**Kick-off: high shear mixer granulator for tablet makers**

Contract tablet makers want one machine that mixes powder, wets it and kneads it into granules, then empties itself into the next machine. We will build 12 a year, at a works cost of no more than 110,000 euro each. We are a stainless fabrication and machining shop. Special tooling may cost 15,000 euro in all, and two fitters do the final assembly.

**Process**
- Batch: up to 320 kg, or 540 L of loose powder. Two batches an hour, two shifts.
- The wet mass takes up to 0.1 kW per kg at the main tool.
- Main tool's tip speed: 8 to 11 m/s, and half that while binder goes in. Lumps must be broken at 30 m/s or more.
- A batch may warm by 15 K at most.
- Everything the product touches is washed at 80 °C between products and must drain by itself. No grease may reach the product.

**Site**
- Supplies: 400 V three-phase with neutral at 100 A, air at 6 bar, cooling water at 2 bar. Room air up to 30 °C.
- The machine empties into a mill or bin duct: opening 180 x 320 mm, M8 bolts at the corners and at the middle of the long sides of a 240 x 370 mm rectangle. This joint must lie at least 1.0 m above the floor.
- Operators load and run it from a movable platform 1.0 m high.
- Floor bay 3.2 x 2.1 m with aisles round it, ceiling 3.5 m. It comes in whole through a doorway 2.1 m wide and 2.8 m high. Empty mass: 3.5 t at most.

**People**
- One person opens the lid with no more than 100 N.
- No turning tool may be within reach (ISO 13857). Electrics to IEC 60204-1.

---

**How big a bowl, and where it stands**

A mixer of this kind needs free room over the powder, so I fill it to two thirds: 540 L asks for about 800 L. A bowl 1100 mm across would need 0.8/(π x 0.55²) = 0.84 m of height. At 1300 mm, with a cone that narrows to a 1000 mm mouth, the rim lies only 665 mm above the floor of the bowl, and the volume to the rim is 803 L.

The duct joint fixes the height. The chute's flange ends at 1150 mm, and the bowl's floor lies at 1370. That puts the rim at 2035, or 1.04 m above the platform, with a sloped control desk just below it. The narrower bowl would put the rim about 1.2 m above the platform.

**Driving from below**

The tool takes 320 x 0.1 = 32 kW. A 30 kW motor leaves 27.9 kW after 7% loss, so I take 37 kW.

Driving from above loses. A gearbox 340 high and an upright motor 675 long over the rim reach 3050 mm, too tall for the doorway, and the lid would have to lift the drive. An upright motor under the bowl loses too: motor and gearbox stacked on the 365 mm high bed reach 1380, already above the bowl's floor, with no room for a spindle.

So an upright-output gearbox stands under the bowl, and the motor lies beside it with a belt between them. A stock 8:1 gearbox and 315/250 pulleys give 1480/10.08 = 147 rpm. With a tip radius of 640 mm that is 9.8 m/s. An inverter gives half speed, brakes the impeller and spares the 100 A feeder the surge of a direct start. The output torque is 239 x 10.08 x 0.93 = 2240 N m.

**The impeller and its spindle**

Three blades, 30 mm thick and sloped at 35°, skim the floor with a 3 mm gap. I estimate that a blade dips 0.9 mm at rated torque, which is still to be tested. No welded floor is flat enough for this gap, so the floor is turned after welding, and a spacer under the hub is ground to set the height.

If the drag acts at a radius of 0.43 m, it is 5.2 kN, and the slope turns it into 5.2/tan 35° = 7.4 kN downward. A 100 mm thrust ball bearing takes that and the weight, about 10 kN; rated above 100 kN, it lasts 10³ million turns, or 110,000 hours. Two deep-groove bearings guide the shaft. At 1.5 times rated torque, the shaft's 67 mm core between its two hub keyways sees 57 N/mm² in shear, about half of what 316 stands.

A bare lip seal in the floor would grind itself away in powder. I raise the seal housing 15 mm above the floor and blow air out past a PTFE ring, 0.5 mm clear of the shaft, ahead of the lip. The bearings' own seal stands in a collar above a drained gutter, so grease and product never share a seal.

**Breaking lumps, cooling, emptying**

Three knives of 110 mm radius sit on a second shaft through the wall, driven directly at 2915 rpm: 33.6 m/s. They pass about 60 mm over the blades.

A water jacket wraps 330° of the wall. At 2 bar its 4 mm shell carries 0.2 x 672/4 = 34 N/mm². Two level baffles send the water round and back.

For the outlet I weigh a sliding gate against a plug. A gate leaves a pocket of unmixed powder as deep as the wall. The plug's face is milled to the bowl's radius and fills the 200 mm opening flush. The opening's lowest point at the wall is 5 mm below the floor, so wash water runs out. An air cylinder of 100 mm bore shuts it with 4712 N at 6 bar and draws it back 148 mm, and the impeller sweeps the granules out.

**A lid one person can lift**

Unbalanced, the lid would need about 380 N at the handles. Gas springs lose force with age, so I use a counterweight of about 87 kg, 388 mm from the hinge and only 10° above it. At 324 mm and 24° it would weigh 105 kg and leave 42 N m of imbalance, and with vent cover and bung off the lid would creep open from about 28°. Placed low, the weight and its rod pull with about 330 N m against the closed lid's 347. The core is milled down until these 17 N m are left. Two bronze jaws pinch the hinge tube with 4300 N each: 2 x 4300 x 0.2 x 0.03 = 52 N m, enough to hold the lid at any angle if the friction is 0.2, as I assume. With vent cover and bung off, it has to hold about 38 N m.

**Keeping hands out**

The lid and the chute's cover each have a lock that frees its key only when bolted. Both keys together free a master key, and without that the control circuit stays open. A delay holds the keys while the tools run down. Grids with 38 mm openings stay welded into the lid's vent and port, about half a metre from the nearest tool. The outlet has no grid, because wet granules would clog it. Instead, a coded tongue on the duct works a switch, without which the plug's valve has no feed.

**What it is made of, at twelve a year**

The steel parts that we make for the product side are 316. A few bought ones there, such as the cylinder's rod, are 304, like the outer skin. The cost aim decides the frame: painted S235 tube under a stainless hood, since stainless tube costs about three times as much per kilogram. It also decides on stock motors, gearbox and couplings, and on relay logic instead of our own electronics.

The mass limit decides the base. One 25 mm plate over its whole 2060 x 1540 would weigh 620 kg. Two separate beds under gearbox and motor weigh 136 kg. The difference is nearly all that the 3.5 t limit leaves over my estimate of 3.0 t.

Pressing dies would eat the tooling money, so the bowl's floor, its cone and the lid are spun on mandrels, which asks for round shapes with generous bends. The wall and jacket are rolled, and most of the rest is sawn, laser-cut, bent, turned or milled. The seals of lid and vent are turned from cast silicone. The hood is one welded piece of 3 mm sheet: separate panels hung on the frame would give powder many more joints to settle in. A 2000 m³/h fan carries off an estimated 6.5 kW of losses, with the air warming by about 10 K.

**Putting it together**

The two fitters work with finished modules.
1. Weld the frame, face the bowl's table and the gearbox bed in one set-up, then paint it.
2. Set the gearbox and motor, and tension the belt.
3. Tilt the impeller into the welded, machined bowl, bolt the spindle under it, and lower the whole onto the table.
4. Fit the chopper, plug and cylinder, then the switch box, air plate and end panel, with most of their cables and hoses.
5. Lower the hood, hang and balance the lid, then finish the wiring and piping and test the interlocks.

**Check against the brief**

- Batch of 540 L: met, 67% of 803 L. Two batches an hour: to be tested.
- Power at the tool, 32 kW: met, 37 x 0.93 = 34 kW at full speed; even a 13% loss would leave 32.
- Tip speeds: met, 9.8 m/s (8 to 11), 4.9 at half speed, and 33.6 (at least 30) at the knives.
- Warming by 15 K: not shown. Uncooled, at about 1.5 kJ/(kg K), 32 kW uses it up in 320 x 1.5 x 15/32 = 225 s. The jacket's share and the longest kneading time must be worked out, then tested.
- Washing, draining and grease: to be tested. The PTFE ring grows inward, and I expect only 0.08 mm of clearance at 80 °C, so its bore has to be checked against the shaft's runout.
- Supplies: met for the machine itself. The motors take 67 + 20 = 87 A of 100 A, fans and controls about 2 A; cylinder and jacket are laid out for 6 and 2 bar. The 16 A service socket is for use only while the motors idle, but nothing in the model enforces this: its feed must be interlocked with them.
- Room air of 30 °C: to be tested.
- Duct joint: met, 1150 mm high (at least 1000), with the given opening and bolts.
- Platform: met, the rim is 1.04 m above it.
- Bay, 3.2 x 2.1 m, and doorway, 2.1 x 2.8 m: met. The machine is 2880 x 1912 x 2432 mm, and 1918 wide as the counterweight swings past level. The doorway leaves 182 mm for guarding this weight.
- Ceiling, 3500 mm: met, 3085 mm with the lid fully open.
- Mass, 3.5 t: met, about 3.0 t by estimate.
- Lid effort, 100 N: not shown yet. The brake's 52 N m, 17 N m of imbalance and about 4 N m of friction on the pin, over 0.9 m, make (52 + 17 + 4)/0.9 = 81 N. A weaker brake would leave too little in hand against drifting. Above a friction of 0.27 the effort passes 100 N, and below 0.15 the lid can drift with vent cover and bung off, so the jaws must be measured wet and dry, and the seal lip's drag added. With vent cover and bung off, the lid opens more easily, but pulling it shut takes about (52 + 38 + 4)/0.9 = 104 N. The buyer has to say whether the limit covers this too.
- Reach: met at the lid's vent and port by the grids, missed at the outlet. There the bolted duct has to keep hands out, and a short one with an open end would not. Before release, the duct's shortest length must be worked out to ISO 13857, and the coded tongue fitted only to ducts that are at least that long or bolted to a closed mill; this may rule out tall bins. The model sets no such length yet. The interlocks and the run-down delay are to be tested.
- IEC 60204-1: to be tested on the first machine.
- Works cost and tooling: not costed. Both must be priced against 110,000 and 15,000 euro before we build.

Two more weak spots stay open. The impeller, 1280 mm across, leaves the 1000 mm mouth only tilted, and a sling for this is still to be designed. The chopper coasts to rest, with no brake, so the keys' delay must outlast its longest run-down. A third bars delivery: as the lid moves, its counterweight could crush a hand against the rear wall. No machine may leave our shop without a bolted guard round the weight's whole path; until that is on, vent cover and bung must stay in place while the lid is open. Still to be worked out are the guard's slots for the lid's arms, its floor under the weight and its fixing to the rear wall. The model doesn't have this guard yet.

design.py (build123d, millimetres) builds the pieces and their assembly, and ends with product, the parts list, where each made piece names the folder of its shop programs. Its other words: bodies: what moves as one, the first standing still; joins: how the copies of a body hold; joints: a tree, each at 0 in the pose drawn; stops: copies that meet at the end of a range; couples: gears, screws, belts and cables; followers: pushed along until they touch; order: each copy with the way it comes from, and how far; show: about six seconds of the product at work; pushed: stays until it is moved on; carries: the load of its use; yearly: how many are made in a year; spec: the ratings, loads, sizes and flows of such a product; drives: what moves each axis; tools: tool points with their payload; unit: two parts of one bought reducer or screw; harnesses: wires and cables with their ends, holds and runs, cut to length. Part 1 of 9:

FILE: design.py
"""High shear mixer granulator, 800 L, bottom drive. The origin lies on the floor under the bowl's axis."""

from functools import cache
from math import asin, atan2, ceil, copysign, cos, degrees, hypot, pi, radians, sin, sqrt, tan

from build123d import *


# ---- Standard parts
CLEAR = {4: 4.5, 5: 5.5, 6: 6.6, 8: 9, 10: 11, 12: 13.5, 16: 17.5, 20: 22}  # clearance holes
COARSE = {5: 0.8, 6: 1, 8: 1.25, 10: 1.5}  # pitches
CAP_HEAD = {4: 7, 5: 8.5, 6: 10, 8: 13, 10: 16, 12: 18}  # ISO 4762, across
BUTTON_HEAD = {4: 7.6, 5: 9.5, 6: 10.5, 8: 14, 10: 17.5}  # ISO 7380, across
HEX_HEAD = {5: (8, 3.5), 6: (10, 4), 8: (13, 5.3), 10: (16, 6.4), 12: (18, 7.5), 16: (24, 10), 20: (30, 12.5)}  # ISO 4017: flats, height
COUNTERBORE = {8: (15, 11), 10: (18, 11)}  # across, deep
NUT_HIGH = {5: 4.7, 6: 5.2, 8: 6.8, 12: 10.8, 16: 14.8}  # ISO 4032
WELD_NUT, WELD_NUT_HOLE = (17, 8, 1), 12.5  # DIN 929 M10: flats, height, length of the pilot
RIVET_NUT, RIVET_HEAD, RIVET_FOLD = {5: 7, 6: 9, 8: 11, 10: 13}, 1.5, 3  # countersunk blind rivet nuts: hole; depth of the head, and of the fold behind the wall
EYE_BOLTS = {12: (30, 54, 30, 53, 20.5), 16: (35, 63, 35, 62, 27)}  # DIN 580: collar, eye outside and inside, height, shank
KEYS = {42: (12, 8, 5, 3.3), 48: (14, 9, 5.5, 3.8), 60: (18, 11, 7, 4.4), 80: (22, 14, 9, 5.4), 85: (22, 14, 9, 5.4)}  # DIN 6885: width, height, depth in shaft, in hub
G18, G14, G12, G1 = (9.73, 0.907), (13.16, 1.337), (20.96, 1.814), (33.25, 2.309)  # ISO 228: diameter, pitch
TIGHT = 0.02  # seats of hubs and pins
BEARING_TIGHT, BEARING_PLAY = 0.01, 0.02  # k5 under the turning inner rings; H7 round the standing outer rings, which slide
SEAL_GRIP, SEAL_LEAD = 0.08, {100: (95, 7), 45: (41.5, 5)}  # a shaft seal's rubber rim over its size; DIN 3760 lead-in of its track: from diameter, length
DOWEL = (16, 50)  # ISO 8735, m6
REGISTER_PLAY = 0.1  # H8/f7 spigots
SEAM_GAP = 0.1  # round a plate that is welded into an opening
RELIEF = (1, 3)  # at a shaft's shoulders: under the diameter, wide
CENTRE_HOLES = (3, 5, 8)
BUTTON_HOLE = 22.5  # IEC 60947-5-1
METER, METER_CUT = 72, 68.4  # IEC 61554

# ---- Cabinet
SKIN, SKIN_BEND, STEP_R = 3, 5, 20
X_NOSE, X_END, X_FAR, HALF = -685, -542, 1605, 790
Z_SKIRT, Z_NOSE, Z_KNEE, Z_DECK = 240, 1310, 1835, 2015
SLOPE = 43
Y_CREST = -HALF + (Z_DECK - Z_KNEE) / tan(radians(SLOPE))
Y_SEAM, Z_SEAM = -545, 1975  # dressed butt welds of the deck
PANEL_W, PANEL_H, PANEL_R, PANEL_Z, PANEL_X = 790, 700, 55, 605, (53, 1013)
PANEL_LAP, PANEL_EDGE, PANEL_PITCH = 38, (15, 20), (297, 246)
FOAM_T, FOAM_SEATED, FOAM_INSET = 1.5, 1, 2  # closed-cell gaskets under panels, hatch and control plates: free, squeezed, short of each edge
NECK_SEAL = (15, 6, 1)  # shuts the gap round the chute's neck: wide, thick, pressed in
GRIP_W, GRIP_H, GRIP_RIM, GRIP_AT = 93, 41, 3, (245, 219)
SIGN_W, SIGN_H, SIGN_T, SIGN_UP, SIGN_RIVETS = 97, 52, 1, 221, (88, 43)
EDGE_SCREW_X, EDGE_SCREW_Z = -507, [340 + 230 * k for k in range(5)]
EDGE_BAR = (25, 8, 980)  # tapped, behind each return of the end panel
END_RETURN, NOSE_LIP, NOSE_SCREW = 52, 45, (263, 1340)
RIB, RIB_T, RIB_L = 30, 4, 1300  # angles that stiffen walls and deck
WALL_RIB_X, WALL_RIB_Z, DECK_RIB_X, DECK_RIB_Y = (585, 1450), 480, (620, 1110), -535
CREST_RIB_X, CREST_SCREW_X, CREST_SCREW_Y = (-660, 395), (-622, -570, 247, 369), -574
CLEAT, CLEAT_T, CLEAT_L, CLEAT_X, CLEAT_HOLE = 60, 6, 80, (-420, 530, 1520), 39
HATCH_W, HATCH_H, HATCH_Z, HATCH_PITCH = 1290, 600, 1660, 380  # the chopper and its motor come out through the far wall
AIR_SLOT, AIR_SLOTS = (180, 6), (6, 20)  # room air comes in behind the chopper motor's fan
HOOD_FAN_AT, HOOD_FAN_W, HOOD_FAN_SCREWS = (1013, 1660), 440, 390  # draws the drives' 6.5 kW of losses out through the rear wall: 2000 m3/h, 10 K
HOOD_FAN_RING, HOOD_FAN_MOTOR, HOOD_FAN_BOX, HOOD_FAN_BLADE, HOOD_FAN_SLOT = (356, 100), (110, 110), (70, 70, 40), (110, 2, 130), (8, 10)  # slots of its guard: wide, pitch
WATER_HATCH_AT, WATER_HATCH_SIZE, WATER_HATCH_PITCH, WATER_HATCH_GRIP = (-405, 1640), (390, 560), 200, 180  # both jacket hoses and the water valve lie behind it
HOIST_PAD, HOIST_PAD_T, HOIST_Y, HOIST_BLANK = 60, 25, 450, (26, 3, 16)  # take M16 eye bolts to lift the hood; blanking screw: head, shank
DOOR_W, DOOR_H, DOOR_Z, DOOR_LAP, DOOR_GAP, DOOR_GASKET_T = 820, 980, 850, 25, 4, 6
DOOR_RIB, DOOR_RIB_AT, LOCK_RIB_H, TONGUE_NOTCH = (25, 4), (378, 458), 40, (80, 22)  # keep the door flat on its gasket
DOOR_HINGE_Y, DOOR_HINGE_OUT, DOOR_HINGE_Z, DOOR_LOCK_Y = 422, 12, (520, 1180), -355
FAN, FAN_CUT, FAN_AT, OUTLET_AT = 323, 292, (-130, 560), (-200, 1140)
FAN_RING, FAN_HUB, FAN_DEEP = 250, 90, (30, 110)

# ---- Frame
FOOT, FOOT_R, FOOT_T, FOOT_X, FOOT_Y, SOLE_T = 284, 30, 2, (-217, 1270), 603, 10
LEG, LEG_T = 200, 8
FOOT_SLEEVE_Z, FOOT_CAP_T = (3, 225), 3  # sole, sleeve and cap shut each leg in; the machine is levelled by shims under the soles
RAIL_W, RAIL_H, TUBE_T, RAIL_Y, RAIL_X = 200, 100, 6, 670, (-470, 1590)
CROSS_X = (FOOT_X[0], -FOOT_X[0], 720, FOOT_X[1], 1490)
COLUMN, COLUMN_X, TIE_Y = 100, (-400, 530), 430
TABLE_T, TABLE_HOLE, BED_T = 20, 420, 25
POST, POST_AT, HINGE_PAD_Y = 80, (140, 722), (540, 772)
POST_FOOT, POST_BOLTS = (500, 100, 15), (440, 50)
GUSSET, GUSSET_T, GUSSET_TOE, TUBE_CAP_T = 150, 8, 15, 3
OUTRIGGER_L, SUPPORT = 470, (50, 50, 70)  # carry the chopper motor
TRAY_X, TRAY_Y, TRAY_T = (-300, 1300), (-570, -360), 2  # catches the belt's dust
SCREEN_T, SCREEN_Z, SCREEN_RIM, SILL_GAP = 3, 290, 25, 8
SCREEN_SLOT, SCREEN_PITCH, SCREEN_ROWS, SCREEN_SLOTS_Y = 8, 24, 32, 50  # cooling air comes in; ISO 13857: nothing moves within 20 of these slots
SCREENS = {  # the bays between the cross members
    name: (a + RAIL_W / 2, b - RAIL_W / 2) for name, a, b in zip(("End screen", "Gearbox screen", "Middle screen", "Motor screen"), (RAIL_X[0] - RAIL_W / 2, *CROSS_X), CROSS_X)
}
DRIP_AT, SUPPLY_AT = [(COLUMN_X[0], -520), (COLUMN_X[1], 520)], (870, 520)  # drain tubes and supply cable pass the screens
BREATHER = 6  # vents each closed tube for welding
Z_BASE = Z_SKIRT + RAIL_H
Z_BED = Z_BASE + BED_T

# ---- Bowl: heights count from the inside of its floor
Z_FLOOR, BATCH_KG = 1370, 320  # the floor is level with the sill of the outlet, so that the bowl drains
BOWL_R, CORNER_R, FLOOR_T, WALL_T = 650, 40, 10, 6
DISH_H, WALL_H, CONE_FROM, CONE_TO, CONE_BEND = 60, 415, 435, 615, 30
MOUTH_R, Z_RIM = 500, 2035
LUG_L, LUG_T, LUG_EYE, LUG_EYE_UP = 100, 10, 30, 38
STAND_RING, STAND_T, BOWL_BOLT_R = (320, 380), 30, 350
JACKET_FLAT, JACKET_BAR, JACKET_T, JACKET_Z, JACKET_ARC = 16, 10, 4, (70, 390), 330
JACKET_GAP = JACKET_FLAT + 0.2
NOZZLES, NOZZLE_D, NOZZLE_L = ((140, 110), (137, 350)), 42, 40  # bearing and height of each
RELIEF_AT = (20, 350)  # the relief valve's socket
BAFFLE_FROM, BAFFLE_ARCS = 9.7, (154.3, 145)  # from the chopper's boss: the water runs round under them, turns at the front end and comes back over them
PROBE_AT, PROBE_D, PROBE_BOSS_D, PROBE_BOSS_L, PROBE_TAPPED = (-50, 140), 8, 25, 45, 17
PROBE_REACH, PROBE_ROOM, PROBE_SEAT, PROBE_CONE = 50, 11, 1.5, 140  # the stem stands six diameters into the batch, and in air within the cooled boss; its cone seals at the wall
Z_TABLE = Z_FLOOR - FLOOR_T - STAND_T
Z_BEAM = Z_TABLE - TABLE_T - COLUMN
SHELL_R = BOWL_R + WALL_T
JACKET_R = SHELL_R + JACKET_GAP

# ---- Spindle and impeller: heights count from the bowl's floor
BOSS_R, BOSS_Z, CUP_R, CUP_BOLT_R = 150, -40, 85, 127.5
CUP_FLANGE_Z, CUP_BODY_R, CUP_Z, CUP_RING_Z = -60, 110, -110, -12
AIR_RING_R, AIR_RING_H, CUP_SEAL_Z, DRAIN_R = 76, 7, -10, 87  # the seal's face stands above the bowl's floor
AIR_GAP, CHOP_AIR_GAP = 0.5, 0.3  # round each shaft, cold: held in its seat, a PTFE ring grows inward, and still runs clear in a wash at 80 C
AIR_GALLERY, PURGE_RISER, WEEP_D = (73.5, 2), (70.5, 5), 3  # under the ring: radius, depth; its feed: radius, bore; the hole that drains the air room into the bowl
CUP_TOP, RING_HEAD, HUB_SKIRT_GAP = 15, (3, 3, 7), 3  # the cup stands above the wash water; the air ring's head: its groove for levers, deep and wide, and its height
SEAL_LEDGE, SLINGER_BORE, SLINGER_H = (9, 54), 105, 16  # the purge presses the seal onto this ledge: wide, thick
RING_BARB, RING_BARB_H, RING_GROOVE = 0.45, 3.5, (0.55, 3.6)  # keeps each air ring in against the purge, and springs back when it is levered out; groove: deep, wide
PURGE_Z, DRAIN_Z, GREASE_Z = -50, -99, -140
GREASE_BLOCK, GREASE_BLOCK_L, GREASE_BLOCK_Z = 30, 110, 850  # brings the spindle's nipple to the left access panel
SLEEVE_R, SLEEVE_FLANGE_Z, SLEEVE_Z, SLEEVE_BOLT_R, SLEEVE_TOP = 88, -130, -335, 97.5, -89
GUTTER_R, GUTTER_Z = 80, DRAIN_Z - 2  # leakage falls from the slinger into a gutter, level with the drain's bore; the bearings' seal stands in a collar above it
TOP_BEARING, TOP_BEARING_Z = (100, 150, 24), -179  # 6020
THRUST, THRUST_BALL, THRUST_BALLS, THRUST_Z = (100, 150, 38), 20.637, 17, -221  # 51220
LOW_BEARING, LOW_BEARING_Z = (90, 140, 24), -330  # 6018
THRUST_PLAY, LOW_FLOAT = 0.5, 0.3  # the thrust bearing's housing washer centres itself; the low bearing floats
CUP_SEAL, SLEEVE_SEAL, LOCK_NUT = (100, 130, 12), (120, 150, 12), (90, 120, 16)
END_CAP_T, END_CAP_BOLT_R = 10, 79
SHAFT_END_D, SHAFT_Z, SLINGER_Z = 80, -480, SLEEVE_TOP + 2
HUB_BORE, HUB_R, HUB_H, HUB_TOP_R, SPACER_Z = 85, 110, 150, 74, (23, 29)
HUB_KEY_L, HUB_KEY_Z, SHAFT_KEY_L = 110, 86, 90
HUB_LIFT, HUB_LIFT_R = (12, 28), 51.5  # two threads under the cap nut take a puller's bridge, then eye bolts
CAP_THREAD, CAP_PITCH, CAP_THREAD_L, CAP_H, CAP_FLATS = 48, 3, 40, 115, (95, 35)
CAP_GROOVE, CAP_BORE, LOCK_PITCH = (62.5, 5, 3.1), (CAP_THREAD_L + 2, CAP_THREAD_L + 12), 2  # groove: radius, width, depth; bore: thread, relief
END_WASHER, END_TAPPED = (94, 8), (16, 36)  # hold the coupling's hub on the shaft
FLOOR_GAP, BLADE_T, BLADE_SLOPE, BLADE_ROOT, BLADE_TIP, BLADE_LEAD, IMPELLER_R = 3, 30, 35, 190, 95, 72, 640  # a blade dips 0.9 at the rated torque; floor and boss are turned after welding
HEEL_RISE = 20  # degrees: the bevel's outer end clears the bowl's corner

# ---- Main drive
GEAR_RATIO, GEAR_W, GEAR_Y, GEAR_H, GEAR_FOOT = 8, 400, (-330, 220), 340, 30
GEAR_FACE = (100, 165)  # inner and outer radius of the wheel's teeth
GEAR_BOLTS, GEAR_IN_H, GEAR_IN_D, GEAR_IN_Y = (470, 460), 180, 48, -400
MAIN_H, MAIN_A, MAIN_B, MAIN_C, MAIN_K, MAIN_FOOT = 225, 356, 286, 149, 18.5, 28  # IEC 225S B3
MAIN_D, MAIN_E, MAIN_AC, MAIN_LB, MAIN_AD, MAIN_BOX = 60, 140, 445, 675, 335, 210
MAIN_RPM, MAIN_TORQUE, DRIVE_YIELD = 1480, 239, 0.93
SLIDE_W, SLIDE_L, SLIDE_T, SLIDE_BOLTS, SLIDE_TRAVEL = 560, 480, 20, (400, 420), 100  # 50 in to fit the belt, 50 out to take it up
JACK_BLOCK, JACK_GAP, JACK_SPAN, JACK_H, JACK_L = (30, 50, 40), 55, 300, 13, 150
PULLEY_SMALL, PULLEY_LARGE, PULLEY_W, PULLEY_Y, BELT_L = 250, 315, 82, -508, 2800
GROOVES, GROOVE_PITCH, GROOVE_W, GROOVE_OVER, GROOVE_DEEP, GROOVE_ANGLE = 4, 19, 14, 3.5, 18, 38  # ISO 4183 SPB
BUSH_D, BUSH_L, BUSH_TAPER = 108, 50.8, 4  # taper bush 3020
MAIN_COUPLING = (200, 100, 45, 5, 5.5)  # diameter, hub length, gap, jaws, their end play
HUB_SCREW_X, HUB_SCREW_Y, HUB_SCREW_POCKET = 66, 50, 33  # the two screws of each split hub
GUARD_R, GUARD_T, GUARD_H, GUARD_ARC = 123, 2, 340, 179  # two halves round the coupling
GUARD_PLATE, GUARD_FOOT, GUARD_TOP, GUARD_BOLT_R = 3, (121, 162), (92, 129), 146
GUARD_SLOT, GUARD_SLOTS = (160, 6), range(62, 119, 7)  # to look at the spider
GEAR_EYES = [(-140, -260), (140, 150)]
GEAR_DOWELS = [(235, -215), (-235, 105)]  # reamed through foot and bed once the coupling runs true
MOTOR_Y = -385  # the shaft's shoulder
BELT_FREE = BELT_L - pi * (PULLEY_SMALL + PULLEY_LARGE) / 2
BELT_CENTRES = (BELT_FREE + sqrt(BELT_FREE**2 - 2 * (PULLEY_LARGE - PULLEY_SMALL) ** 2)) / 4
Z_INPUT, Z_MOTOR = Z_BED + GEAR_IN_H, Z_BED + SLIDE_T + MAIN_H
MOTOR_X = sqrt(BELT_CENTRES**2 - (Z_MOTOR - Z_INPUT) ** 2)
SLIDE_Y = MOTOR_Y + MAIN_C + MAIN_B / 2
DRIVE_RATIO = GEAR_RATIO * PULLEY_LARGE / PULLEY_SMALL
IMPELLER_TORQUE = round(MAIN_TORQUE * DRIVE_RATIO * DRIVE_YIELD)

# ---- Chopper: lengths count outward from the inside of the wall
CHOP_H, CHOP_RPM, CHOP_TORQUE = 240, 2915, 36
CHOP_BOSS_R, CHOP_BOSS_L, CHOP_NOSE_R, CHOP_BOLT_R, CHOP_FLANGE_T = 110, 50, 45, 93, 20
CHOP_BODY_R, CHOP_BODY_L, CHOP_ROOM_R, CHOP_PLATE_BOLT_R, CHOP_FACE = 78, 334, 57, 67.5, 362
CHOP_BEARING, CHOP_BEARING_Z, CHOP_SEAL, CHOP_SEAL_Z = (50, 90, 20), (68, 140), (45, 62, 8), 17  # 6210
CHOP_SEAL_LEDGE = (6, 31)
CHOP_GALLERY, CHOP_FEED_Z = (43, 12, 39), 14.5  # leads the purge forward round the nose, between the O-rings: radius, from, to
HUB_PULLER, HUB_PULLER_R = (8, 20), 34  # two threads between the jaws of the chopper's coupling hub
CHOP_RING_R, CHOP_RING_H, CHOP_PURGE_D, CHOP_PURGE_Z, CHOP_DRAIN_Z, CHOP_ORING_Z = 34, 10, 4, 36, 61, (6, 45)
CHOP_CAP_T, CHOP_CAP_BOLT_R, CHOP_COUPLING, CHOP_KEY_L, PLATE_RECESS = 8, 51, (95, 50, 26, 4, 3), 40, (4, 6)
CHOP_D, CHOP_E, CHOP_AC, CHOP_LB, CHOP_AD, CHOP_BOX = 42, 110, 314, 505, 255, 165
B5_FLANGE, B5_CIRCLE, B5_SPIGOT, B5_T, B5_PLAY = 350, 300, 250, 15, 0.06  # IEC 160 B5, in an H8 recess
KNIVES, KNIFE_R, KNIFE_W, KNIFE_T, KNIFE_PITCH, KNIFE_HEX, KNIFE_FROM = 3, 110, 46, 5, 40, 27, -10
KNIFE_BEVEL, KNIFE_LAND, KNIFE_HEEL, KNIFE_THREAD = 10, 0.4, 30, (20, 25)
KNIFE_END = KNIFE_FROM - KNIVES * KNIFE_PITCH
KNIFE_SPACER_D = SEAL_LEAD[CHOP_SEAL[0]][0]
HEX_FROM, HEX_CORNERS = KNIFE_END + 2, 30
CHOP_SHAFT_END = CHOP_FACE - CHOP_E - CHOP_COUPLING[2]
CHOP_FLOAT = 0.2  # under the cap, so that no tolerance preloads the bearings
CHOP_CAP_Z = CHOP_BEARING_Z[1] + CHOP_BEARING[2] + CHOP_FLOAT

# ---- Discharge
Z_PLUG, STROKE = 1465, 160
STROKE_LEFT, ROD_NUT_H = 12, 10  # the plug meets its seat before the piston meets the cap
PLUG_TRAVEL = STROKE - STROKE_LEFT
PLUG_R, PLUG_TAPER, PLUG_L, PLUG_STEM, PLUG_RING_Z, PLUG_BLANK, PLUG_TAPPED = 100, 8, 52, 74, 30, -40, 36
PLUG_GAP, PLUG_GROOVE = 0.5, 6.6  # the plug's metal never meets the seat's; width of the O-ring's groove
SEAT_FLARE, SEAT_FLARE_Z, STOP_RING_Z, STOP_RING_GRIP, PLUG_FLANGE_R = 30, 40, (38, 48), 0.3, 108  # the stop ring lands on a cone too steep to lock
STEM_D, STEM_FLATS, STEM_CORNER = 68, (50, 53), 8  # for a spanner from above, and under the locating screw
PLUG_SCREW_Z, PLUG_SCREW_L, PLUG_SCREW_HEAD, PLUG_DOG, ROD_KEYWAY = 64, 20, (13, 7), (7, 5), (22, 7.1, 4)  # DIN 561 M10: its dog keys the plug to the rod, toe down
SEAT_ARC, SEAT_FROM, SEAT_Z, SEAT_CORNER = 23, -585, (-35, 230), 10
CHUTE_L, CHUTE_W, CHUTE_T, CHUTE_BEND, CHUTE_X, CHUTE_Z = 186, 326, 3, 16, -804, (1153, 1822)
CHUTE_BACK_W = 260
DOUBLER_H, DOUBLER_T = 300, 6  # takes the cylinder's thrust to the chute's side walls
OUTLET_FLANGE, OUTLET_HOLES = (280, 410), (240, 370)  # the outlet is clear: the mill or bin duct that is bolted here guards it
DOCK_SWITCH, DOCK_SLOT, DOCK_Z = (52, 70, 30), (22, 4, 28), 1190  # worked by a coded tongue on that duct's flange; its slot: long, wide, deep
PLUG_SWITCH, PLUG_SWITCH_AT, SWITCH_SLOT = (30, 6.5, 9), (85, 25), 6  # senses the piston with the plug seated: behind the cylinder's face, above its axis
SLOT_LIPS, SLOT_PLAY, SLOT_ENTRY, SWITCH_SCREW_X = (5, 1.5), 0.2, 240, -10  # T-slot: between and through its lips; where the switch goes in; its set screw
NECK_W, NECK_L, NECK_TOP = 288, 39, 1781
GASKET_H, GASKET_OVER, GASKET_SIDE, GASKET_GRIP, GASKET_SQUEEZE = 22, 6, 3, 0.4, 1
COVER_L, COVER_X, COVER_T, COVER_OVER, COVER_OPEN = 210, -800, 3, 8, 100
COVER_PIVOT = (17, 11)  # behind the chute's wall, above the cover's underside
COVER_PAD, COVER_PAD_DOWN, COVER_PAD_SCREWS = (60, 26, 8), 51, 36
COVER_LOCK_AT, COVER_LOCK_X, COVER_LOCK_Z, COVER_LOCK_T, COVER_KEY_X = (-745, 1752), (-33, 13), (-28, 50), 29, -19  # trapped-key bolt lock behind the chute
COVER_BOLT, COVER_BOLT_AT, COVER_BOLT_TIP, COVER_BOLT_SHOT = (10, 42), (-2, -50), -697, 14  # its bolt: size, place about the hinge, tip when shot
QUADRANT_X, QUADRANT_T, QUADRANT_R, QUADRANT_TOP, QUADRANT_FROM, QUADRANT_RIB = -706, 5, 62, 6, -115, (150, 8)
PAD_D, PAD_T, MOUNT_D, MOUNT_T, MOUNT_BOLT_R = 197, 14, 168, 24, 72
PAD_RIM, WIPER_D, WIPER_GRIP = 3, 45, 0.3  # the pad centres the mount, and is bored in line with the plug's seat after welding
CYL_SQUARE, CYL_L, CYL_CAPS, CYL_HOLES, CYL_SPIGOT, CYL_ROD, CYL_WH = 114, 138 + STROKE, (42, 34), 89, 55, 25, 51  # ISO 15552, bore 100
VALVE_BLOCK, VALVE_AT = (40, 60, 60), (70, 1325)
STAY_BOSS_D = 20
STAY_SLOT, STAY_END_R = (26, 13), 10
STAY, STAY_T, STAY_Y, STAY_Z, STAY_FROM, STAY_SLOTS, STAY_BOLT_X, STAY_SCREW_Y = 40, 3, -205, 1205, -975, (-947, -672), -858, -232
X_CHUTE_IN, X_CHUTE_OUT = CHUTE_X + CHUTE_L / 2, CHUTE_X - CHUTE_L / 2
X_CYLINDER = X_CHUTE_OUT - PAD_T - MOUNT_T
Z_COVER = CHUTE_Z[1] + GASKET_OVER

# ---- Toggle latches
LATCH_W, LATCH_T, LATCH_WIRE, LATCH_PIVOT, LATCH_BAIL_H = 30, 1.5, 3.5, 15, 12
LATCH_REACH, LATCH_CRANK, LATCH_TAILS, BAIL_HANGS = 40, 25, (84, 46), 169
HOOKED, LATCH_OPEN = (2, 4, 5), 100
HOOK_W, HOOK_T, HOOK_DROP = 16, 2, 24

# ---- Lid: heights count from the bowl's rim
LID_R, LID_T, LID_EDGE, KNUCKLE_Z, KNUCKLE_R, CROWN_R, LID_OPEN = 508, 5, 22, 46, 46, 2000, 50
SEAL_R = (494, 515)
LIP_T, LIP_L, LIP_Z, LIP_PRESS = 2, 18, -12, 1  # the balanced lid is too light to squeeze a solid seal, so a lip wipes the bowl's neck
CROWN_ANGLE = degrees(asin((LID_R - KNUCKLE_R) / (CROWN_R - KNUCKLE_R)))
CROWN_Z = KNUCKLE_Z - (CROWN_R - KNUCKLE_R) * cos(radians(CROWN_ANGLE))  # the crown's centre
HANDLE_AT, HANDLE_D, HANDLE_W, HANDLE_L, HANDLE_BEND, HANDLE_RISE, HANDLE_FOOT = (-151, -29), 14, 172, 100, 30, 17, 38
HINGE_Y, HINGE_Z, HINGE_TUBE_D, HINGE_TUBE_L, HINGE_PIN_D, HINGE_BUSH_D = 620, 2218, 60, 170, 30, 38
STAND_X, STAND_PLATE, HINGE_BASE, HINGE_BOLTS = 88.3, 20, (320, 150, 15), (280, 90)
# With its four bolts out, the hinge's base turns on its seat: the lid, opened by 15 degrees, swings aside, and a hoist stands plumb over the impeller
HINGE_SEAT_T, SWIVEL_LINER_T, SWIVEL_D, SWIVEL_HEAD, SWIVEL_PLAY = 25, 1.5, 40, (70, 8), (0.1, 0.2)  # the bush's head: across, high; its play: across, along
Z_HINGE_BASE = Z_DECK + HINGE_SEAT_T + SWIVEL_LINER_T
SWIVEL_L = SKIN + HINGE_SEAT_T + SWIVEL_LINER_T + HINGE_BASE[2] + SWIVEL_PLAY[1]
ARM_X, ARM_T, ARM_Y, STOP_D, STOP_OUT = 58, 12, (200, 440), 25, 85
JAW_H, JAW_T, JAW_GAP, JAW_TAIL, JAW_CORNER, BRAKE_X, BRAKE_BOLT_AT = 42, 24, 4, 24, 22, 40, 42  # friction brake on the hinge tube
BRAKE_PACKS, BRAKE_NESTED, DISC_SPRING, DISC_FITTED = 3, 3, (25, 12.2, 1.5), 1.64  # DIN 2093 A 25, 2.05 high when free: 2680 N each
BRAKE_PACK_H = DISC_FITTED + (BRAKE_NESTED - 1) * DISC_SPRING[2]
WEIGHT_D, WEIGHT_L, WEIGHT_OUT, WEIGHT_RISE, ROD_D = 225, 340, 388, 10, 36
WEIGHT_T, CORE_D, CORE_L, CORE_EYE = 3, 218, 330, (16, 36)  # the core is tapped for an eye bolt
WEIGHT_WASHER = (13.7, 20, 1.5)  # seals the screw; the shell is seal-welded round the rod once the lid balances, so that no water reaches the core
CORE_FLAT, CORE_LAND = 54, 40  # its top is cut away, but for a land under the screw: a low weight balances the lid at every angle
ROD_SEAT, ROD_BEYOND, ROD_SPOT, BUSH_LONG, BUSH_FLANGE, PIN_HEAD, PIN_TAPPED = 7, 60, (16, 13), 35, (52, 3), (40, 6), 22
VENT_AT, VENT_D, VENT_T, VENT_TOP, SPIGOT_D, SPIGOT_TOP = (135, -222), 304, 3, 255, 220, 397
VENT_LATCHES, SWING_BOLTS = (-120, -30, 60, 150), ((180, -20, 189.5), (-90, 180, 189.5), (0, 180, 189.5), (90, 151, 151))  # bearings; each bolt's angle outward from upright, and its limit
SWING_Z, SWING_OUT, SWING_L, SWING_NUT, SWING_IN = 224, 27, 86, (26, 20), -20
SWING_FORK, SWING_GAP, SWING_ROOT, SWING_PIN, FLUTES, FLUTE_D, FLUTE_R = (24, 20, 37), 9.4, 14, 8, 6, 8, 14.5
CAGE_D, CAGE_H, CAGE_T, CLOTH_T = 220, 110, 1.5, 1.5
PLEATS, PLEAT_R, CUFF_H = 100, 143, 22  # 0.55 m2 of cloth
GRID_MESH, GRID_PITCH = 38, (42, 45)  # of the vent's and the port's grid; ISO 13857: under 40 at 200 from knives and impeller
VENT_GRID_Z, VENT_GRID_T, VENT_GRID_RIM = 138, 5, 5
CAGE_SLOTS, CAGE_SLOT, CAGE_SLOT_Z = 60, (76, 7), -66  # too narrow for a hand
FERRULE_AT, FERRULE_D, FERRULE_T, FERRULE_FLANGE, FERRULE_GROOVE, FERRULE_Z = (-7, -373), 50.8, 1.65, 64, (56.5, 3), (94, 179)  # ISO 2852, 2 inch
ADAPTOR_L, ADAPTOR_CONE, ADAPTOR_CHAMFER, SPRAY_ORIFICE = 38, 22, 8, 4  # carries the spray nozzle under the ferrule
PORT_AT, PORT_D, PORT_T, PORT_H, BUNG_D, BUNG_T, BUNG_IN = (-235, -226), 154, 2, 4, 178, 20, 16
PORT_L, PORT_GRID_T = 36, 4  # a grid under the bung keeps an arm out
WING_SPAN, WING_H, WING_W, WING_T, WING_FLAT, WING_HUB, WING_KNOB, BUNG_DISC_T = 122, 23, 32, 6, 18, (20, 12), (30, 44), 3
LOCK_BEARING, STRAP_R, STRAP_W, STRAP_T, BOLT_Z = -78, 524, 36, 6, 33
EYE, BOLT_D, BOLT_HEAD, BOLT_L, BOLT_HANGS, BOLT_SWINGS, BOLT_SHOT = 24, 12, 16, 104, 23.9, 154, 55
EYE_PLAY = 0.2  # takes up the tolerance of the rolled strap
TAG_UP, BUNG_NOTCH, BUNG_NOTCH_Z = 19, 1.5, (6, 12)
VENT_SUNK, CROSS_PIN = 14, 6
LOCK_SIZE, LOCK_AT, LOCK_Z = (62, 54, 29), (554, 72), 17
BOLT_R = STRAP_R + 1 + EYE / 2
Z_VENT_COVER = VENT_TOP + GASKET_OVER

# ---- Controls on the slope: x, and the distance up the slope
DESK_X, DESK_T, DESK_LIP, DESK_SCREW_X = (417, 1062), 2, 23, [428 + 208 * k for k in range(4)]
DESK_OPENING = ((438, 1044), (11, 246))
DESK_SPARE = [(x, u) for x in (430, 1052) for u in (52, 218)]
TIMER_AT, METERS_AT = (484, 203), [(x, 203) for x in (582, 680, 778, 903)]
LEDS_AT = [(x, 145) for x in (543, 583, 623)]
DESK_DEVICES = {
    "Green button": [(456, 34), (496, 34), (983, 198)],
    "Black button": [(465, 100), (505, 100)],
    "Guarded stop button": [(545, 100)],
    "Guarded start button": [(585, 100), (625, 100)],
    "Key selector": [(662, 100), (700, 100), (557, 34), (1025, 198)],
    "Selector switch": [(681, 144), (776, 100)],
    "Pilot lamp": [(485, 144)],
    "Air indicator": [(862, 55), (922, 55), (982, 55)],
    "Desk emergency stop": [(623, 40)],
}
GAUGES_AT, GAUGE_D, GAUGE_L, GAUGE_PLATE, GAUGE_PLATE_UP = [(1229, 164), (1431, 164)], 50, 44, (112, 92), 11
BRACKET_AT, BRACKET_W, BRACKET_L, BRACKET_PEAK, BRACKET_STUD, BRACKET_SCREWS = (-613, 11), 32, 85, (38, 45), (33, 24), [(20, 14), (20, 68)]

# ---- Fittings on the discharge end: y and z
STATION_AT, STATION_SIZE, STATION_SCREWS = (-624, 1503), (228, 160), (98, 68)
STATION_OPENING = (180, 116, 5)
STATION_BUTTONS, STATION_STOP, STOP_PUSH = [(-692, 1534), (-585, 1504), (-636, 1504)], (-696, 1476), 4
UNIONS_AT = [(-373, 1590), (-373, 1545)]
KEY_BOX_AT, KEY_BOX, KEY_BOX_KEYS = (-522, 1152), (204, 90, 95), (5, 65)
KEY_BORE, MASTER_BORE, KEY_SOCKET_H = (16.1, 15), (20, 14), 24  # across and deep, for the keys of lid and chute cover, and for the master key
KEY_SWITCH_AT, INLET_AT, SWITCH_AT = (-538, 1005), (-538, 913), (-538, 798)
TAGS_AT, TAG, TAG_RIVETS = [(-632, z) for z in (1006, 907, 796)], (80, 18, 1), 68
END_DUCT_AT = (47, 669)
JUNCTION_AT, JUNCTION, SOCKET_AT, SOCKET = (692, 822), (106, 150, 52), (692, 635), (112, 222, 132)
WALL_UNITS = {"Key exchange box": (KEY_BOX_AT, 160), "Key switch": (KEY_SWITCH_AT, 56), "Control switch": (SWITCH_AT, 48), "Junction box": (JUNCTION_AT, 76), "Switched socket": (SOCKET_AT, 80)}  # place, span of the two screws
CABLE_HOLE, OUTLET_ROWS = 20, (2.5, 6.5)  # behind each of these
WATER_AT = [(x, Z_FLOOR + z) for x, (_, z) in zip((-650, -635), NOZZLES)]  # x and z on the rear wall
WATER_VALVE_L = 95

# ---- Switch box and air plate: y and z
BOX_X, BOX_W, BOX_H, BOX_T, BOX_BOLTS, BOX_GASKET_T = (1300, 1598), 800, 1010, 2, (200, 700), 6
GEAR_PLATE, GEAR_PLATE_Y, GEAR_PLATE_Z, GEAR_PLATE_OFF, GEAR_PLATE_BOLTS, PILLAR_D = (760, 860, 3), -10, 880, 16, (700, 820), 25
INVERTER, INVERTER_AT, INVERTER_HOLES = (230, 600, 270), (220, 940), (206, 583)
BREAKER, BREAKER_AT, BREAKER_HOLES = (76, 130, 70), (15, 1215), (25, 90)
BREAKER_SHAFT, BREAKER_BLADE, MAIN_SWITCH, MAIN_SWITCH_SCREWS = 277, (14, 4, 16), (65, 6), 48  # the door's handle works the breaker
DIN_L, DIN_Y, DIN_Z, DUCT_Z, DIN_SCREW_IN = 400, -140, (1020, 770, 540), (895, 650), 20
TERMINAL_RAIL_L, TERMINAL_RAIL_Y, RISER_L, RISER_AT = 600, -55, 300, (-362, sum(DUCT_Z) / 2)
DUCT_W, DUCT_H, DUCT_PITCH = 40, 60, 25
X2_Y, X2_EARTHS = [-337.5 + 6.5 * k for k in range(55)], (23, 31, 36, 47, 52, 55)  # the terminals X2; those of the earth cores are bonded to the rail by their feet
RAIL_UNITS = {  # width, height, depth, height of the front, depth of the shoulders, rail, places along it
    "Main contactor": (70, 140, 152, 84, 106.4, 0, [BREAKER_AT[0]]),
    "Chopper contactor": (45, 85, 97, 51, 67.9, 0, [-65]),
    "Chopper breaker": (45, 89, 78, 45, 44, 0, [-140]),
    "Outlet breaker": (71.2, 85, 68, 45, 44, 0, [-215]),
    "Control breaker": (35.6, 85, 68, 45, 44, 0, [-290]),
    "Power supply": (40, 125, 113, 110, 100, 1, [-285]),
    "Safety relay": (22.5, 100, 115, 80, 95, 1, [-240]),
    "Timing relay": (22.5, 90, 100, 60, 80, 1, [-210, -185]),
    "Interface relay": (6.2, 90, 76, 60, 50, 1, [-150 + 7 * k for k in range(6)]),
    "Power terminal": (16, 60.2, 60, 42.14, 45, 2, [130 + 16.5 * k for k in range(5)]),
    **{name: (6.2, 47.7, 42, 33.39, 31.5, 2, [y for k, y in enumerate(X2_Y, 1) if (k in X2_EARTHS) == earth]) for name, earth in (("Control terminal", False), ("Earth terminal", True))},
    "End stop": (8, 45, 33, 30, 25, 2, [-345, 21, 117.5, 208.5]),
}
GLANDS = {  # thread, cable, the nut's flats and height
    "Large gland": (40, 30.6, 46, 7), "Screen gland": (40, 24.5, 46, 7), "Small gland": (25, 14.1, 30, 6),
    "Chopper gland": (20, 11.4, 26, 6), "Socket gland": (20, 10.6, 26, 6), "Control gland": (16, 8.5, 22, 5), "Fan gland": (16, 7.1, 22, 5),
}
GLAND_Z, LOOM_GLAND_Z, GLAND_THREAD, GLAND_GRIP = 410, 435, 12, 8
AIR_PLATE, AIR_PLATE_AT, AIR_PLATE_BOLTS = (600, 450, 5), (-410, 945), (50, 380)
AIR_UNITS = {  # place, the two screws' offset from it, grip of the screws
    "Air service unit": ((-510, 940), (0, 40), 4),
    "Dump valve": ((-370, 1050), (11, 0), 22),
    "Plug valve": ((-370, 850), (11, 0), 22),
    "Pressure switch": ((-160, 810), (22, 0), 4),
    "Purge regulator": ((-160, 1090), (30, 0), 4),
    "Supply manifold": ((-230, 991), (19, 0), 4),
    "Purge manifold": ((-160, 980), (19, 0), 4),
}
MANIFOLDS, MANIFOLD_W, MANIFOLD_PITCH = {"Supply manifold": (10, 4), "Purge manifold": (6, 3)}, 22, 18  # tube at the ends, 6 mm branches

# ---- Cable fixings
SADDLE, SADDLE_T, SADDLE_FOOT, TIE_BASE = (40, 16, 14), 2, 12, (28, 8)
TIE_POST_H, TIE_POST_AT = 76, (-25.5, 830)  # holds the outlet's loom in front of the ducts
STUD_L, STUD_FLANGE, RING_T = 18, (16, 6), 1  # M6 earthing studs; a ring terminal's tongue
LOCK_WASHER = (6.1, 11.8, 1.6)  # DIN 127 B M6, pressed flat on each ring terminal
CABLE_BUSH, SIGNAL_HOLE_AT = (26, 15, 2), (330, 1260)  # across, bore, flange
SENSOR_HOLE_AT, SENSOR_RUN = (190, 1530), (-855, 1815)  # the outlet's switches: their cable's bush in the nose wall; its x behind the chute, its z over the neck
HOSE_BORE, HOSE_D, HOSE_TAIL_L, HOSE_UNION_L = 19, 27, 48, 22
PLUG_AIR_Y, PLUG_AIR_Z = 180, (1350, 1270, 1430)  # the cylinder's hoses: beside the neck, under it, behind the chute
PUSH_IN, AIR_BORE = 15, 6  # a push-in fitting's depth to its tube stop, and the bore behind it
TUBE_BORE = {6: 4, 10: 6.5, 12: 8}  # polyurethane air tube by its outside diameter, for 8 bar at 20 C and 6.5 at 40 C
CHECK_VALVE_L = 28  # in each seal's purge port, it keeps wash water out of the tube

UP = (Align.CENTER, Align.CENTER, Align.MIN)
DOWN = (Align.CENTER, Align.CENTER, Align.MAX)
ABOVE, BELOW, LEFT, RIGHT, FRONT, BEHIND = (0, 0, 1), (0, 0, -1), (-1, 0, 0), (1, 0, 0), (0, -1, 0), (0, 1, 0)


# ======== Sketches and features that many pieces share


def on(point, normal, across=None):
    """A place whose z is the normal."""
    return Plane(origin=point, x_dir=across, z_dir=normal).location


def polar(r, angle):
    return r * cos(radians(angle)), r * sin(radians(angle))


def radial(r, angle, z):
    """A place on a round wall: z outward, y up."""
    return on((*polar(r, angle), z), (*polar(1, angle), 0), (*polar(1, angle + 90), 0))


def lift(z):
    return Pos(0, 0, z)


FLIP = Rot(180, 0, 0)


def circle_of(r, count, z=0, start=0, under=False):
    """Places on a bolt circle, facing up or down."""
    return [Pos(*polar(r, start + 360 * k / count), z) * (FLIP if under else Pos()) for k in range(count)]


def corners(w, h, z=0):
    return [Pos(x * w / 2, y * h / 2, z) for x in (-1, 1) for y in (-1, 1)]


def pair(span, z=0):
    return [Pos(x * span / 2, 0, z) for x in (-1, 1)]


def rail_holes(length, z=0):
    return pair(length - 2 * DIN_SCREW_IN, z)


def outline(plane, *points):
    with BuildSketch(plane) as sketch:
        Polygon(*points, align=None)
    return sketch.sketch


def turned(*points):
    """The half section (r, z) of a round piece."""
    return outline(Plane.XZ, *points)


def folded(plane, points, t, r):
    """The section of bent sheet: one face follows the points, the metal lies t to their left, r is the inside radius."""
    face = [Vector(*p) for p in points]
    ways = [(b - a).normalized() for a, b in zip(face, face[1:])]
    left = [Vector(-w.Y, w.X) for w in ways]
    back = [p + (a + b) * (t / (1 + a.dot(b))) for p, a, b in zip(face, left[:1] + left, left + left[-1:])]
    with BuildSketch(plane) as sketch:
        Polygon(*face, *back[::-1], align=None)
        for k in range(1, len(face) - 1):
            inner, outer = (back[k], face[k]) if ways[k - 1].cross(ways[k]).Z * t > 0 else (face[k], back[k])
            fillet(sketch.vertices().sort_by_distance(inner)[0], r)
            fillet(sketch.vertices().sort_by_distance(outer)[0], r + abs(t))
    return sketch.sketch


def ring(outer, inner, z=0):
    with BuildSketch(Plane.XY.offset(z)) as sketch:
        Circle(outer / 2)
        Circle(inner / 2, mode=Mode.SUBTRACT)
    return sketch.sketch


def rounded(w, h, r, at=Pos(), wall=0):
    """A rectangle with round corners; with a wall, a hollow section."""
    with BuildSketch(Plane(at)) as sketch:
        RectangleRounded(w, h, r)
        if wall:
            RectangleRounded(w - 2 * wall, h - 2 * wall, r - wall, mode=Mode.SUBTRACT)
    return sketch.sketch


def slot(length, width, at=Pos()):
    with BuildSketch(Plane(at)) as sketch:
        SlotOverall(length, width)
    return sketch.sketch


def hexagon(flats, z=0):
    with BuildSketch(Plane.XY.offset(z)) as sketch:
        RegularPolygon(flats / 2, 6, major_radius=False)
    return sketch.sketch


def angle_section(leg, t):
    return outline(Plane.XY, (0, 0), (leg, 0), (leg, t), (t, t), (t, leg), (0, leg))


def drill(places, d, depth):
    """Holes that run into the piece against each place's z."""
    with Locations(*places):
        Cylinder(d / 2, depth, align=DOWN, mode=Mode.SUBTRACT)


def sink(places, d, angle):
    """Cones of that mouth and point angle, against each place's z: centre holes and drill points."""
    with Locations(*[place * FLIP for place in places]):
        Cone(d / 2, 0, d / 2 / tan(radians(angle / 2)), align=UP, mode=Mode.SUBTRACT)


def rivet_nut_holes(places, d, wall):
    drill(places, RIVET_NUT[d], wall)
    sink(places, RIVET_NUT[d] + 2 * RIVET_HEAD, 90)


def boss(places, d, height):
    with Locations(*places):
        Cylinder(d / 2, height, align=UP)


def block(x, y, z, mode=Mode.ADD):
    """A box between the limits x, y and z."""
    with Locations((sum(x) / 2, sum(y) / 2, sum(z) / 2)):
        Box(abs(x[1] - x[0]), abs(y[1] - y[0]), abs(z[1] - z[0]), mode=mode)


def key_seat(d, z, angle=0):
    """The middle of a keyway's floor in a shaft: x along the shaft, z outward."""
    return radial(d / 2 - KEYS[d][2], angle, z) * Rot(0, 0, 90)


def keyed_bore(d, z, angles=(0,)):
    """A hub's bore between the heights z, with its keyways."""
    drill([lift(z[1])], d, z[1] - z[0])
    with Locations(*[lift(z[0]) * Rot(0, 0, a) for a in angles]):
        Box(d / 2 + KEYS[d][3], KEYS[d][0], z[1] - z[0], align=(Align.MIN, Align.CENTER, Align.MIN), mode=Mode.SUBTRACT)


def rims(part, end):
    """The outer edge of a round piece's top (-1) or bottom (0)."""
    return part.edges().filter_by(GeomType.CIRCLE).group_by(Axis.Z)[end].sort_by(SortBy.RADIUS)[-1]


# ======== Where the modules lie

BOWL = lift(Z_FLOOR)
LID = lift(Z_RIM)
CHOPPER = BOWL * radial(BOWL_R, 0, CHOP_H)
OUTLET = radial(BOWL_R, 180, Z_PLUG)
CYLINDER = radial(-X_CYLINDER, 180, Z_PLUG)
DESK = Pos(0, -HALF, Z_KNEE) * Rot(SLOPE, 0, 0)
HINGE = on((0, HINGE_Y, HINGE_Z), (1, 0, 0), (0, 1, 0))
WEIGHT = HINGE * Pos(*polar(WEIGHT_OUT, WEIGHT_RISE))
VENT = LID * Pos(*VENT_AT)
LOCK = LID * Rot(0, 0, LOCK_BEARING)
MOTOR = on((MOTOR_X, MOTOR_Y, Z_MOTOR), (0, -1, 0), (1, 0, 0))
INPUT = on((0, GEAR_IN_Y, Z_INPUT), (0, -1, 0), (1, 0, 0))
SLIDE = Pos(MOTOR_X, SLIDE_Y, Z_BED)


def front(x, z, out=0):
    return on((x, -HALF - out, z), (0, -1, 0), (1, 0, 0))


def rear(x, z, out=0):
    return on((x, HALF + out, z), (0, 1, 0), (-1, 0, 0))


def leftward(x, y, z):
    return on((x, y, z), (-1, 0, 0), (0, -1, 0))


def rightward(x, y, z):
    return on((x, y, z), (1, 0, 0), (0, 1, 0))


def crown(x, y):
    """The place on the outside of the lid's crown above x, y."""
    up = sqrt(CROWN_R**2 - x * x - y * y)
    return on((x, y, CROWN_Z + up), (x, y, up), (up, 0, -x))


def switchgear(y, z, out=0):
    return rightward(BOX_X[0] + BOX_T + GEAR_PLATE_OFF + GEAR_PLATE[2] + out, y, z)


def air_gear(y, z, out=0):
    return rightward(COLUMN_X[0] + COLUMN / 2 + AIR_PLATE[2] + out, y, z)


PORT = LID * crown(*PORT_AT)
BOLT = LOCK * radial(BOLT_R, 0, BOLT_Z) * Rot(0, 0, BOLT_HANGS)

# ======== Hole patterns that two pieces and their screws share

PANELS = [side(x, PANEL_Z) for side in (front, rear) for x in PANEL_X]
PANEL_HOLES = [Pos(k * PANEL_PITCH[0], s * (PANEL_H / 2 - PANEL_EDGE[1])) for s in (-1, 1) for k in (-1, 0, 1)] + [Pos(s * (PANEL_W / 2 - PANEL_EDGE[0]), k * PANEL_PITCH[1]) for s in (-1, 1) for k in (-1, 0, 1)]
HATCH = rightward(X_FAR, 0, HATCH_Z)

HATCH_HOLES = [Pos((k - 1.5) * HATCH_PITCH, s * (HATCH_H / 2 - PANEL_EDGE[1])) for s in (-1, 1) for k in range(4)] + pair(HATCH_W - 2 * PANEL_EDGE[0])
COVER_HOLES = [panel * hole for panel in PANELS for hole in PANEL_HOLES] + [HATCH * hole for hole in HATCH_HOLES]
WATER_HATCH, HOOD_FAN = rear(*WATER_HATCH_AT), rear(*HOOD_FAN_AT)
WATER_OPENING = (*[side - 2 * PANEL_LAP for side in WATER_HATCH_SIZE], 30)
WATER_HATCH_HOLES = [Pos(s * (WATER_HATCH_SIZE[0] / 2 - PANEL_EDGE[0]), k * WATER_HATCH_PITCH) for s in (-1, 1) for k in (-1, 0, 1)] + [Pos(0, s * (WATER_HATCH_SIZE[1] / 2 - PANEL_EDGE[1])) for s in (-1, 1)]
WATER_HOLES, HOOD_FAN_HOLES = [WATER_HATCH * hole for hole in WATER_HATCH_HOLES], [HOOD_FAN * hole for hole in corners(HOOD_FAN_SCREWS, HOOD_FAN_SCREWS)]
PANEL_HANDS = (1, -1, -1, 1)  # the earth stud lies toward the nearer end of the cabinet
GRIPS = [Pos(s * GRIP_AT[0], GRIP_AT[1]) for s in (-1, 1)]
EDGE_HOLES = [side(EDGE_SCREW_X, z) for side in (front, rear) for z in EDGE_SCREW_Z]
NOSE_HOLES = [leftward(X_NOSE, s * NOSE_SCREW[0], NOSE_SCREW[1]) for s in (-1, 1)]
CREST_HOLES = [Pos(x, CREST_SCREW_Y, Z_DECK) for x in CREST_SCREW_X]
DESK_HOLES = [front(x, Z_KNEE - DESK_LIP + 9) for x in DESK_SCREW_X] + [Pos(x, Y_CREST + DESK_LIP - 9, Z_DECK) for x in DESK_SCREW_X]
BRACKET = DESK * Pos(*BRACKET_AT)
BRACKET_HOLES, STAY_HOLE = [BRACKET * Pos(*at) for at in BRACKET_SCREWS], leftward(X_END, STAY_SCREW_Y, STAY_Z)
STATION = leftward(X_NOSE, *STATION_AT)
STATION_HOLES = [Pos(i * STATION_SCREWS[0], k * STATION_SCREWS[1]) for i in (-1, 0, 1) for k in (-1, 0, 1) if i or k]
WALL_UNIT_HOLES = [leftward(X_END, *at) * hole for at, span in WALL_UNITS.values() for hole in pair(span)]
TAG_HOLES = [leftward(X_END, *at) * hole for at in TAGS_AT for hole in pair(TAG_RIVETS)]
END_DUCT_HOLES = [leftward(X_END, *END_DUCT_AT) * hole for hole in (*rail_holes(DIN_L), Pos())]
HINGE_HOLES = [Pos(0, HINGE_Y) * hole for hole in corners(*HINGE_BOLTS)]
GEAR_HOLES = [Pos(0, sum(GEAR_Y) / 2) * hole for hole in corners(*GEAR_BOLTS)]
POST_HOLES = [Pos(0, POST_AT[1]) * hole for hole in corners(*POST_BOLTS)]
GUARD_HOLES = circle_of(GUARD_BOLT_R, 4, start=45)
DRIP_HOLES, SUPPLY_HOLE = [Pos(*at, SCREEN_Z + SCREEN_T) for at in DRIP_AT], Pos(*SUPPLY_AT, SCREEN_Z + SCREEN_T)
HOIST_HOLES = [Pos(x, s * HOIST_Y) for x in (X_NOSE + SKIN + HOIST_PAD / 2, X_FAR - SKIN - HOIST_PAD / 2) for s in (-1, 1)]
BOWL_DOWELS = circle_of(BOWL_BOLT_R, 2, start=60)
*PANEL_SEATS, HATCH_SEAT, WATER_HATCH_SEAT, STATION_SEAT, DESK_SEAT = [at * lift(FOAM_SEATED) for at in (*PANELS, HATCH, WATER_HATCH, STATION, DESK)]
COVER_HINGE = rightward(COVER_X, CHUTE_W / 2 + COVER_PIVOT[0], Z_COVER + COVER_PIVOT[1])
COVER_LOCK, DOCK = [on((x, CHUTE_W / 2 + COVER_PAD[2], z), BEHIND, LEFT) for x, z in (COVER_LOCK_AT, (CHUTE_X, DOCK_Z))]
COVER_BOLT_END = COVER_HINGE * Pos(*COVER_BOLT_AT, COVER_BOLT_TIP - COVER_X)
BOX_HOLES = [Pos(CROSS_X[4], s * BOX_BOLTS[1] / 2) * hole for s in (-1, 1) for hole in pair(BOX_BOLTS[0] / 2)]
AIR_PLATE_HOLES = [air_gear(-RAIL_Y, AIR_PLATE_AT[1]) * hole for hole in corners(*AIR_PLATE_BOLTS)]
AIR_UNIT_HOLES = {name: [air_gear(*at) * Pos(s * off[0], s * off[1]) for s in (-1, 1)] for name, (at, off, _) in AIR_UNITS.items()}
RAILS_AND_DUCTS = {  # length, places
    "DIN rail": (DIN_L, [switchgear(DIN_Y, z) for z in DIN_Z[:2]]),
    "Terminal rail": (TERMINAL_RAIL_L, [switchgear(TERMINAL_RAIL_Y, DIN_Z[2])]),
    "Wiring duct": (DIN_L, [switchgear(DIN_Y, z) for z in DUCT_Z[:2]]),
    "Riser duct": (RISER_L, [switchgear(*RISER_AT) * Rot(0, 0, 90)]),
}
DIN_HOLES = [at * hole for length, places in RAILS_AND_DUCTS.values() for at in places for hole in rail_holes(length)]
INVERTER_SEATS, BREAKER_SEATS = [[switchgear(*at) * hole for hole in corners(*span)] for at, span in ((INVERTER_AT, INVERTER_HOLES), (BREAKER_AT, BREAKER_HOLES))]
BOX_GLANDS = {  # power leaves the switch box by its rear side and back, control by its front side
    "Large gland": [on((1353, BOX_W / 2, GLAND_Z), BEHIND)],
    "Screen gland": [on((1525, BOX_W / 2, GLAND_Z), BEHIND)],
    "Small gland": [on((1350, -BOX_W / 2, LOOM_GLAND_Z), FRONT)],
    "Chopper gland": [leftward(BOX_X[0], -50, GLAND_Z)],
    "Socket gland": [leftward(BOX_X[0], -12, GLAND_Z)],
    "Fan gland": [leftward(BOX_X[0], 22, LOOM_GLAND_Z)],
    "Control gland": [on((x, -BOX_W / 2, GLAND_Z - 25), FRONT) for x in (1350, 1390, 1430)],
}
STOP_AT = (Rot(0, 0, WEIGHT_RISE - LID_OPEN) * Pos(STOP_OUT, -(ROD_D + STOP_D) / 2)).position


# ======== Frame


def hollow_section(w, h, t, length, breather=True):
    with BuildPart() as tube:
        extrude(rounded(w, h, 2 * t, wall=t), length)
        if breather:
            drill([radial(h / 2, -90, length / 2)], BREATHER, t)
    return tube.part


@cache
def make_sole():
    with BuildPart() as sole:
        extrude(rounded(FOOT - 2 * (FOOT_T + SEAM_GAP), FOOT - 2 * (FOOT_T + SEAM_GAP), FOOT_R - FOOT_T), SOLE_T)
    return sole.part


@cache
def make_leg():
    return hollow_section(LEG, LEG, LEG_T, Z_SKIRT - SOLE_T)


@cache
def make_foot_sleeve():
    half = FOOT / 2
    with BuildPart() as sleeve:  # one strip, its seam toward the middle of the machine
        extrude(folded(Plane.XY, [(-0.1, half), (-half, half), (-half, -half), (half, -half), (half, half), (0.1, half)], FOOT_T, FOOT_R - FOOT_T), FOOT_SLEEVE_Z[1] - FOOT_SLEEVE_Z[0], dir=(0, 0, 1))
    return sleeve.part


@cache
def make_foot_cap():
    with BuildPart() as cap:
        extrude(rounded(FOOT, FOOT, FOOT_R), FOOT_CAP_T)
        extrude(rounded(LEG + 2 * SEAM_GAP, LEG + 2 * SEAM_GAP, 2 * LEG_T), FOOT_CAP_T, mode=Mode.SUBTRACT)
    return cap.part


def base_rail(side):
    with BuildPart() as rail:
        add(hollow_section(RAIL_W, RAIL_H, TUBE_T, RAIL_X[1] - RAIL_X[0], breather=False))
        rivet_nut_holes([on((side * (HALF - SKIN - CLEAT_HOLE - RAIL_Y), RAIL_H / 2, x - RAIL_X[0]), (0, 1, 0)) for x in CLEAT_X], 10, TUBE_T)
    return rail.part


def make_front_rail():
    return base_rail(-1)
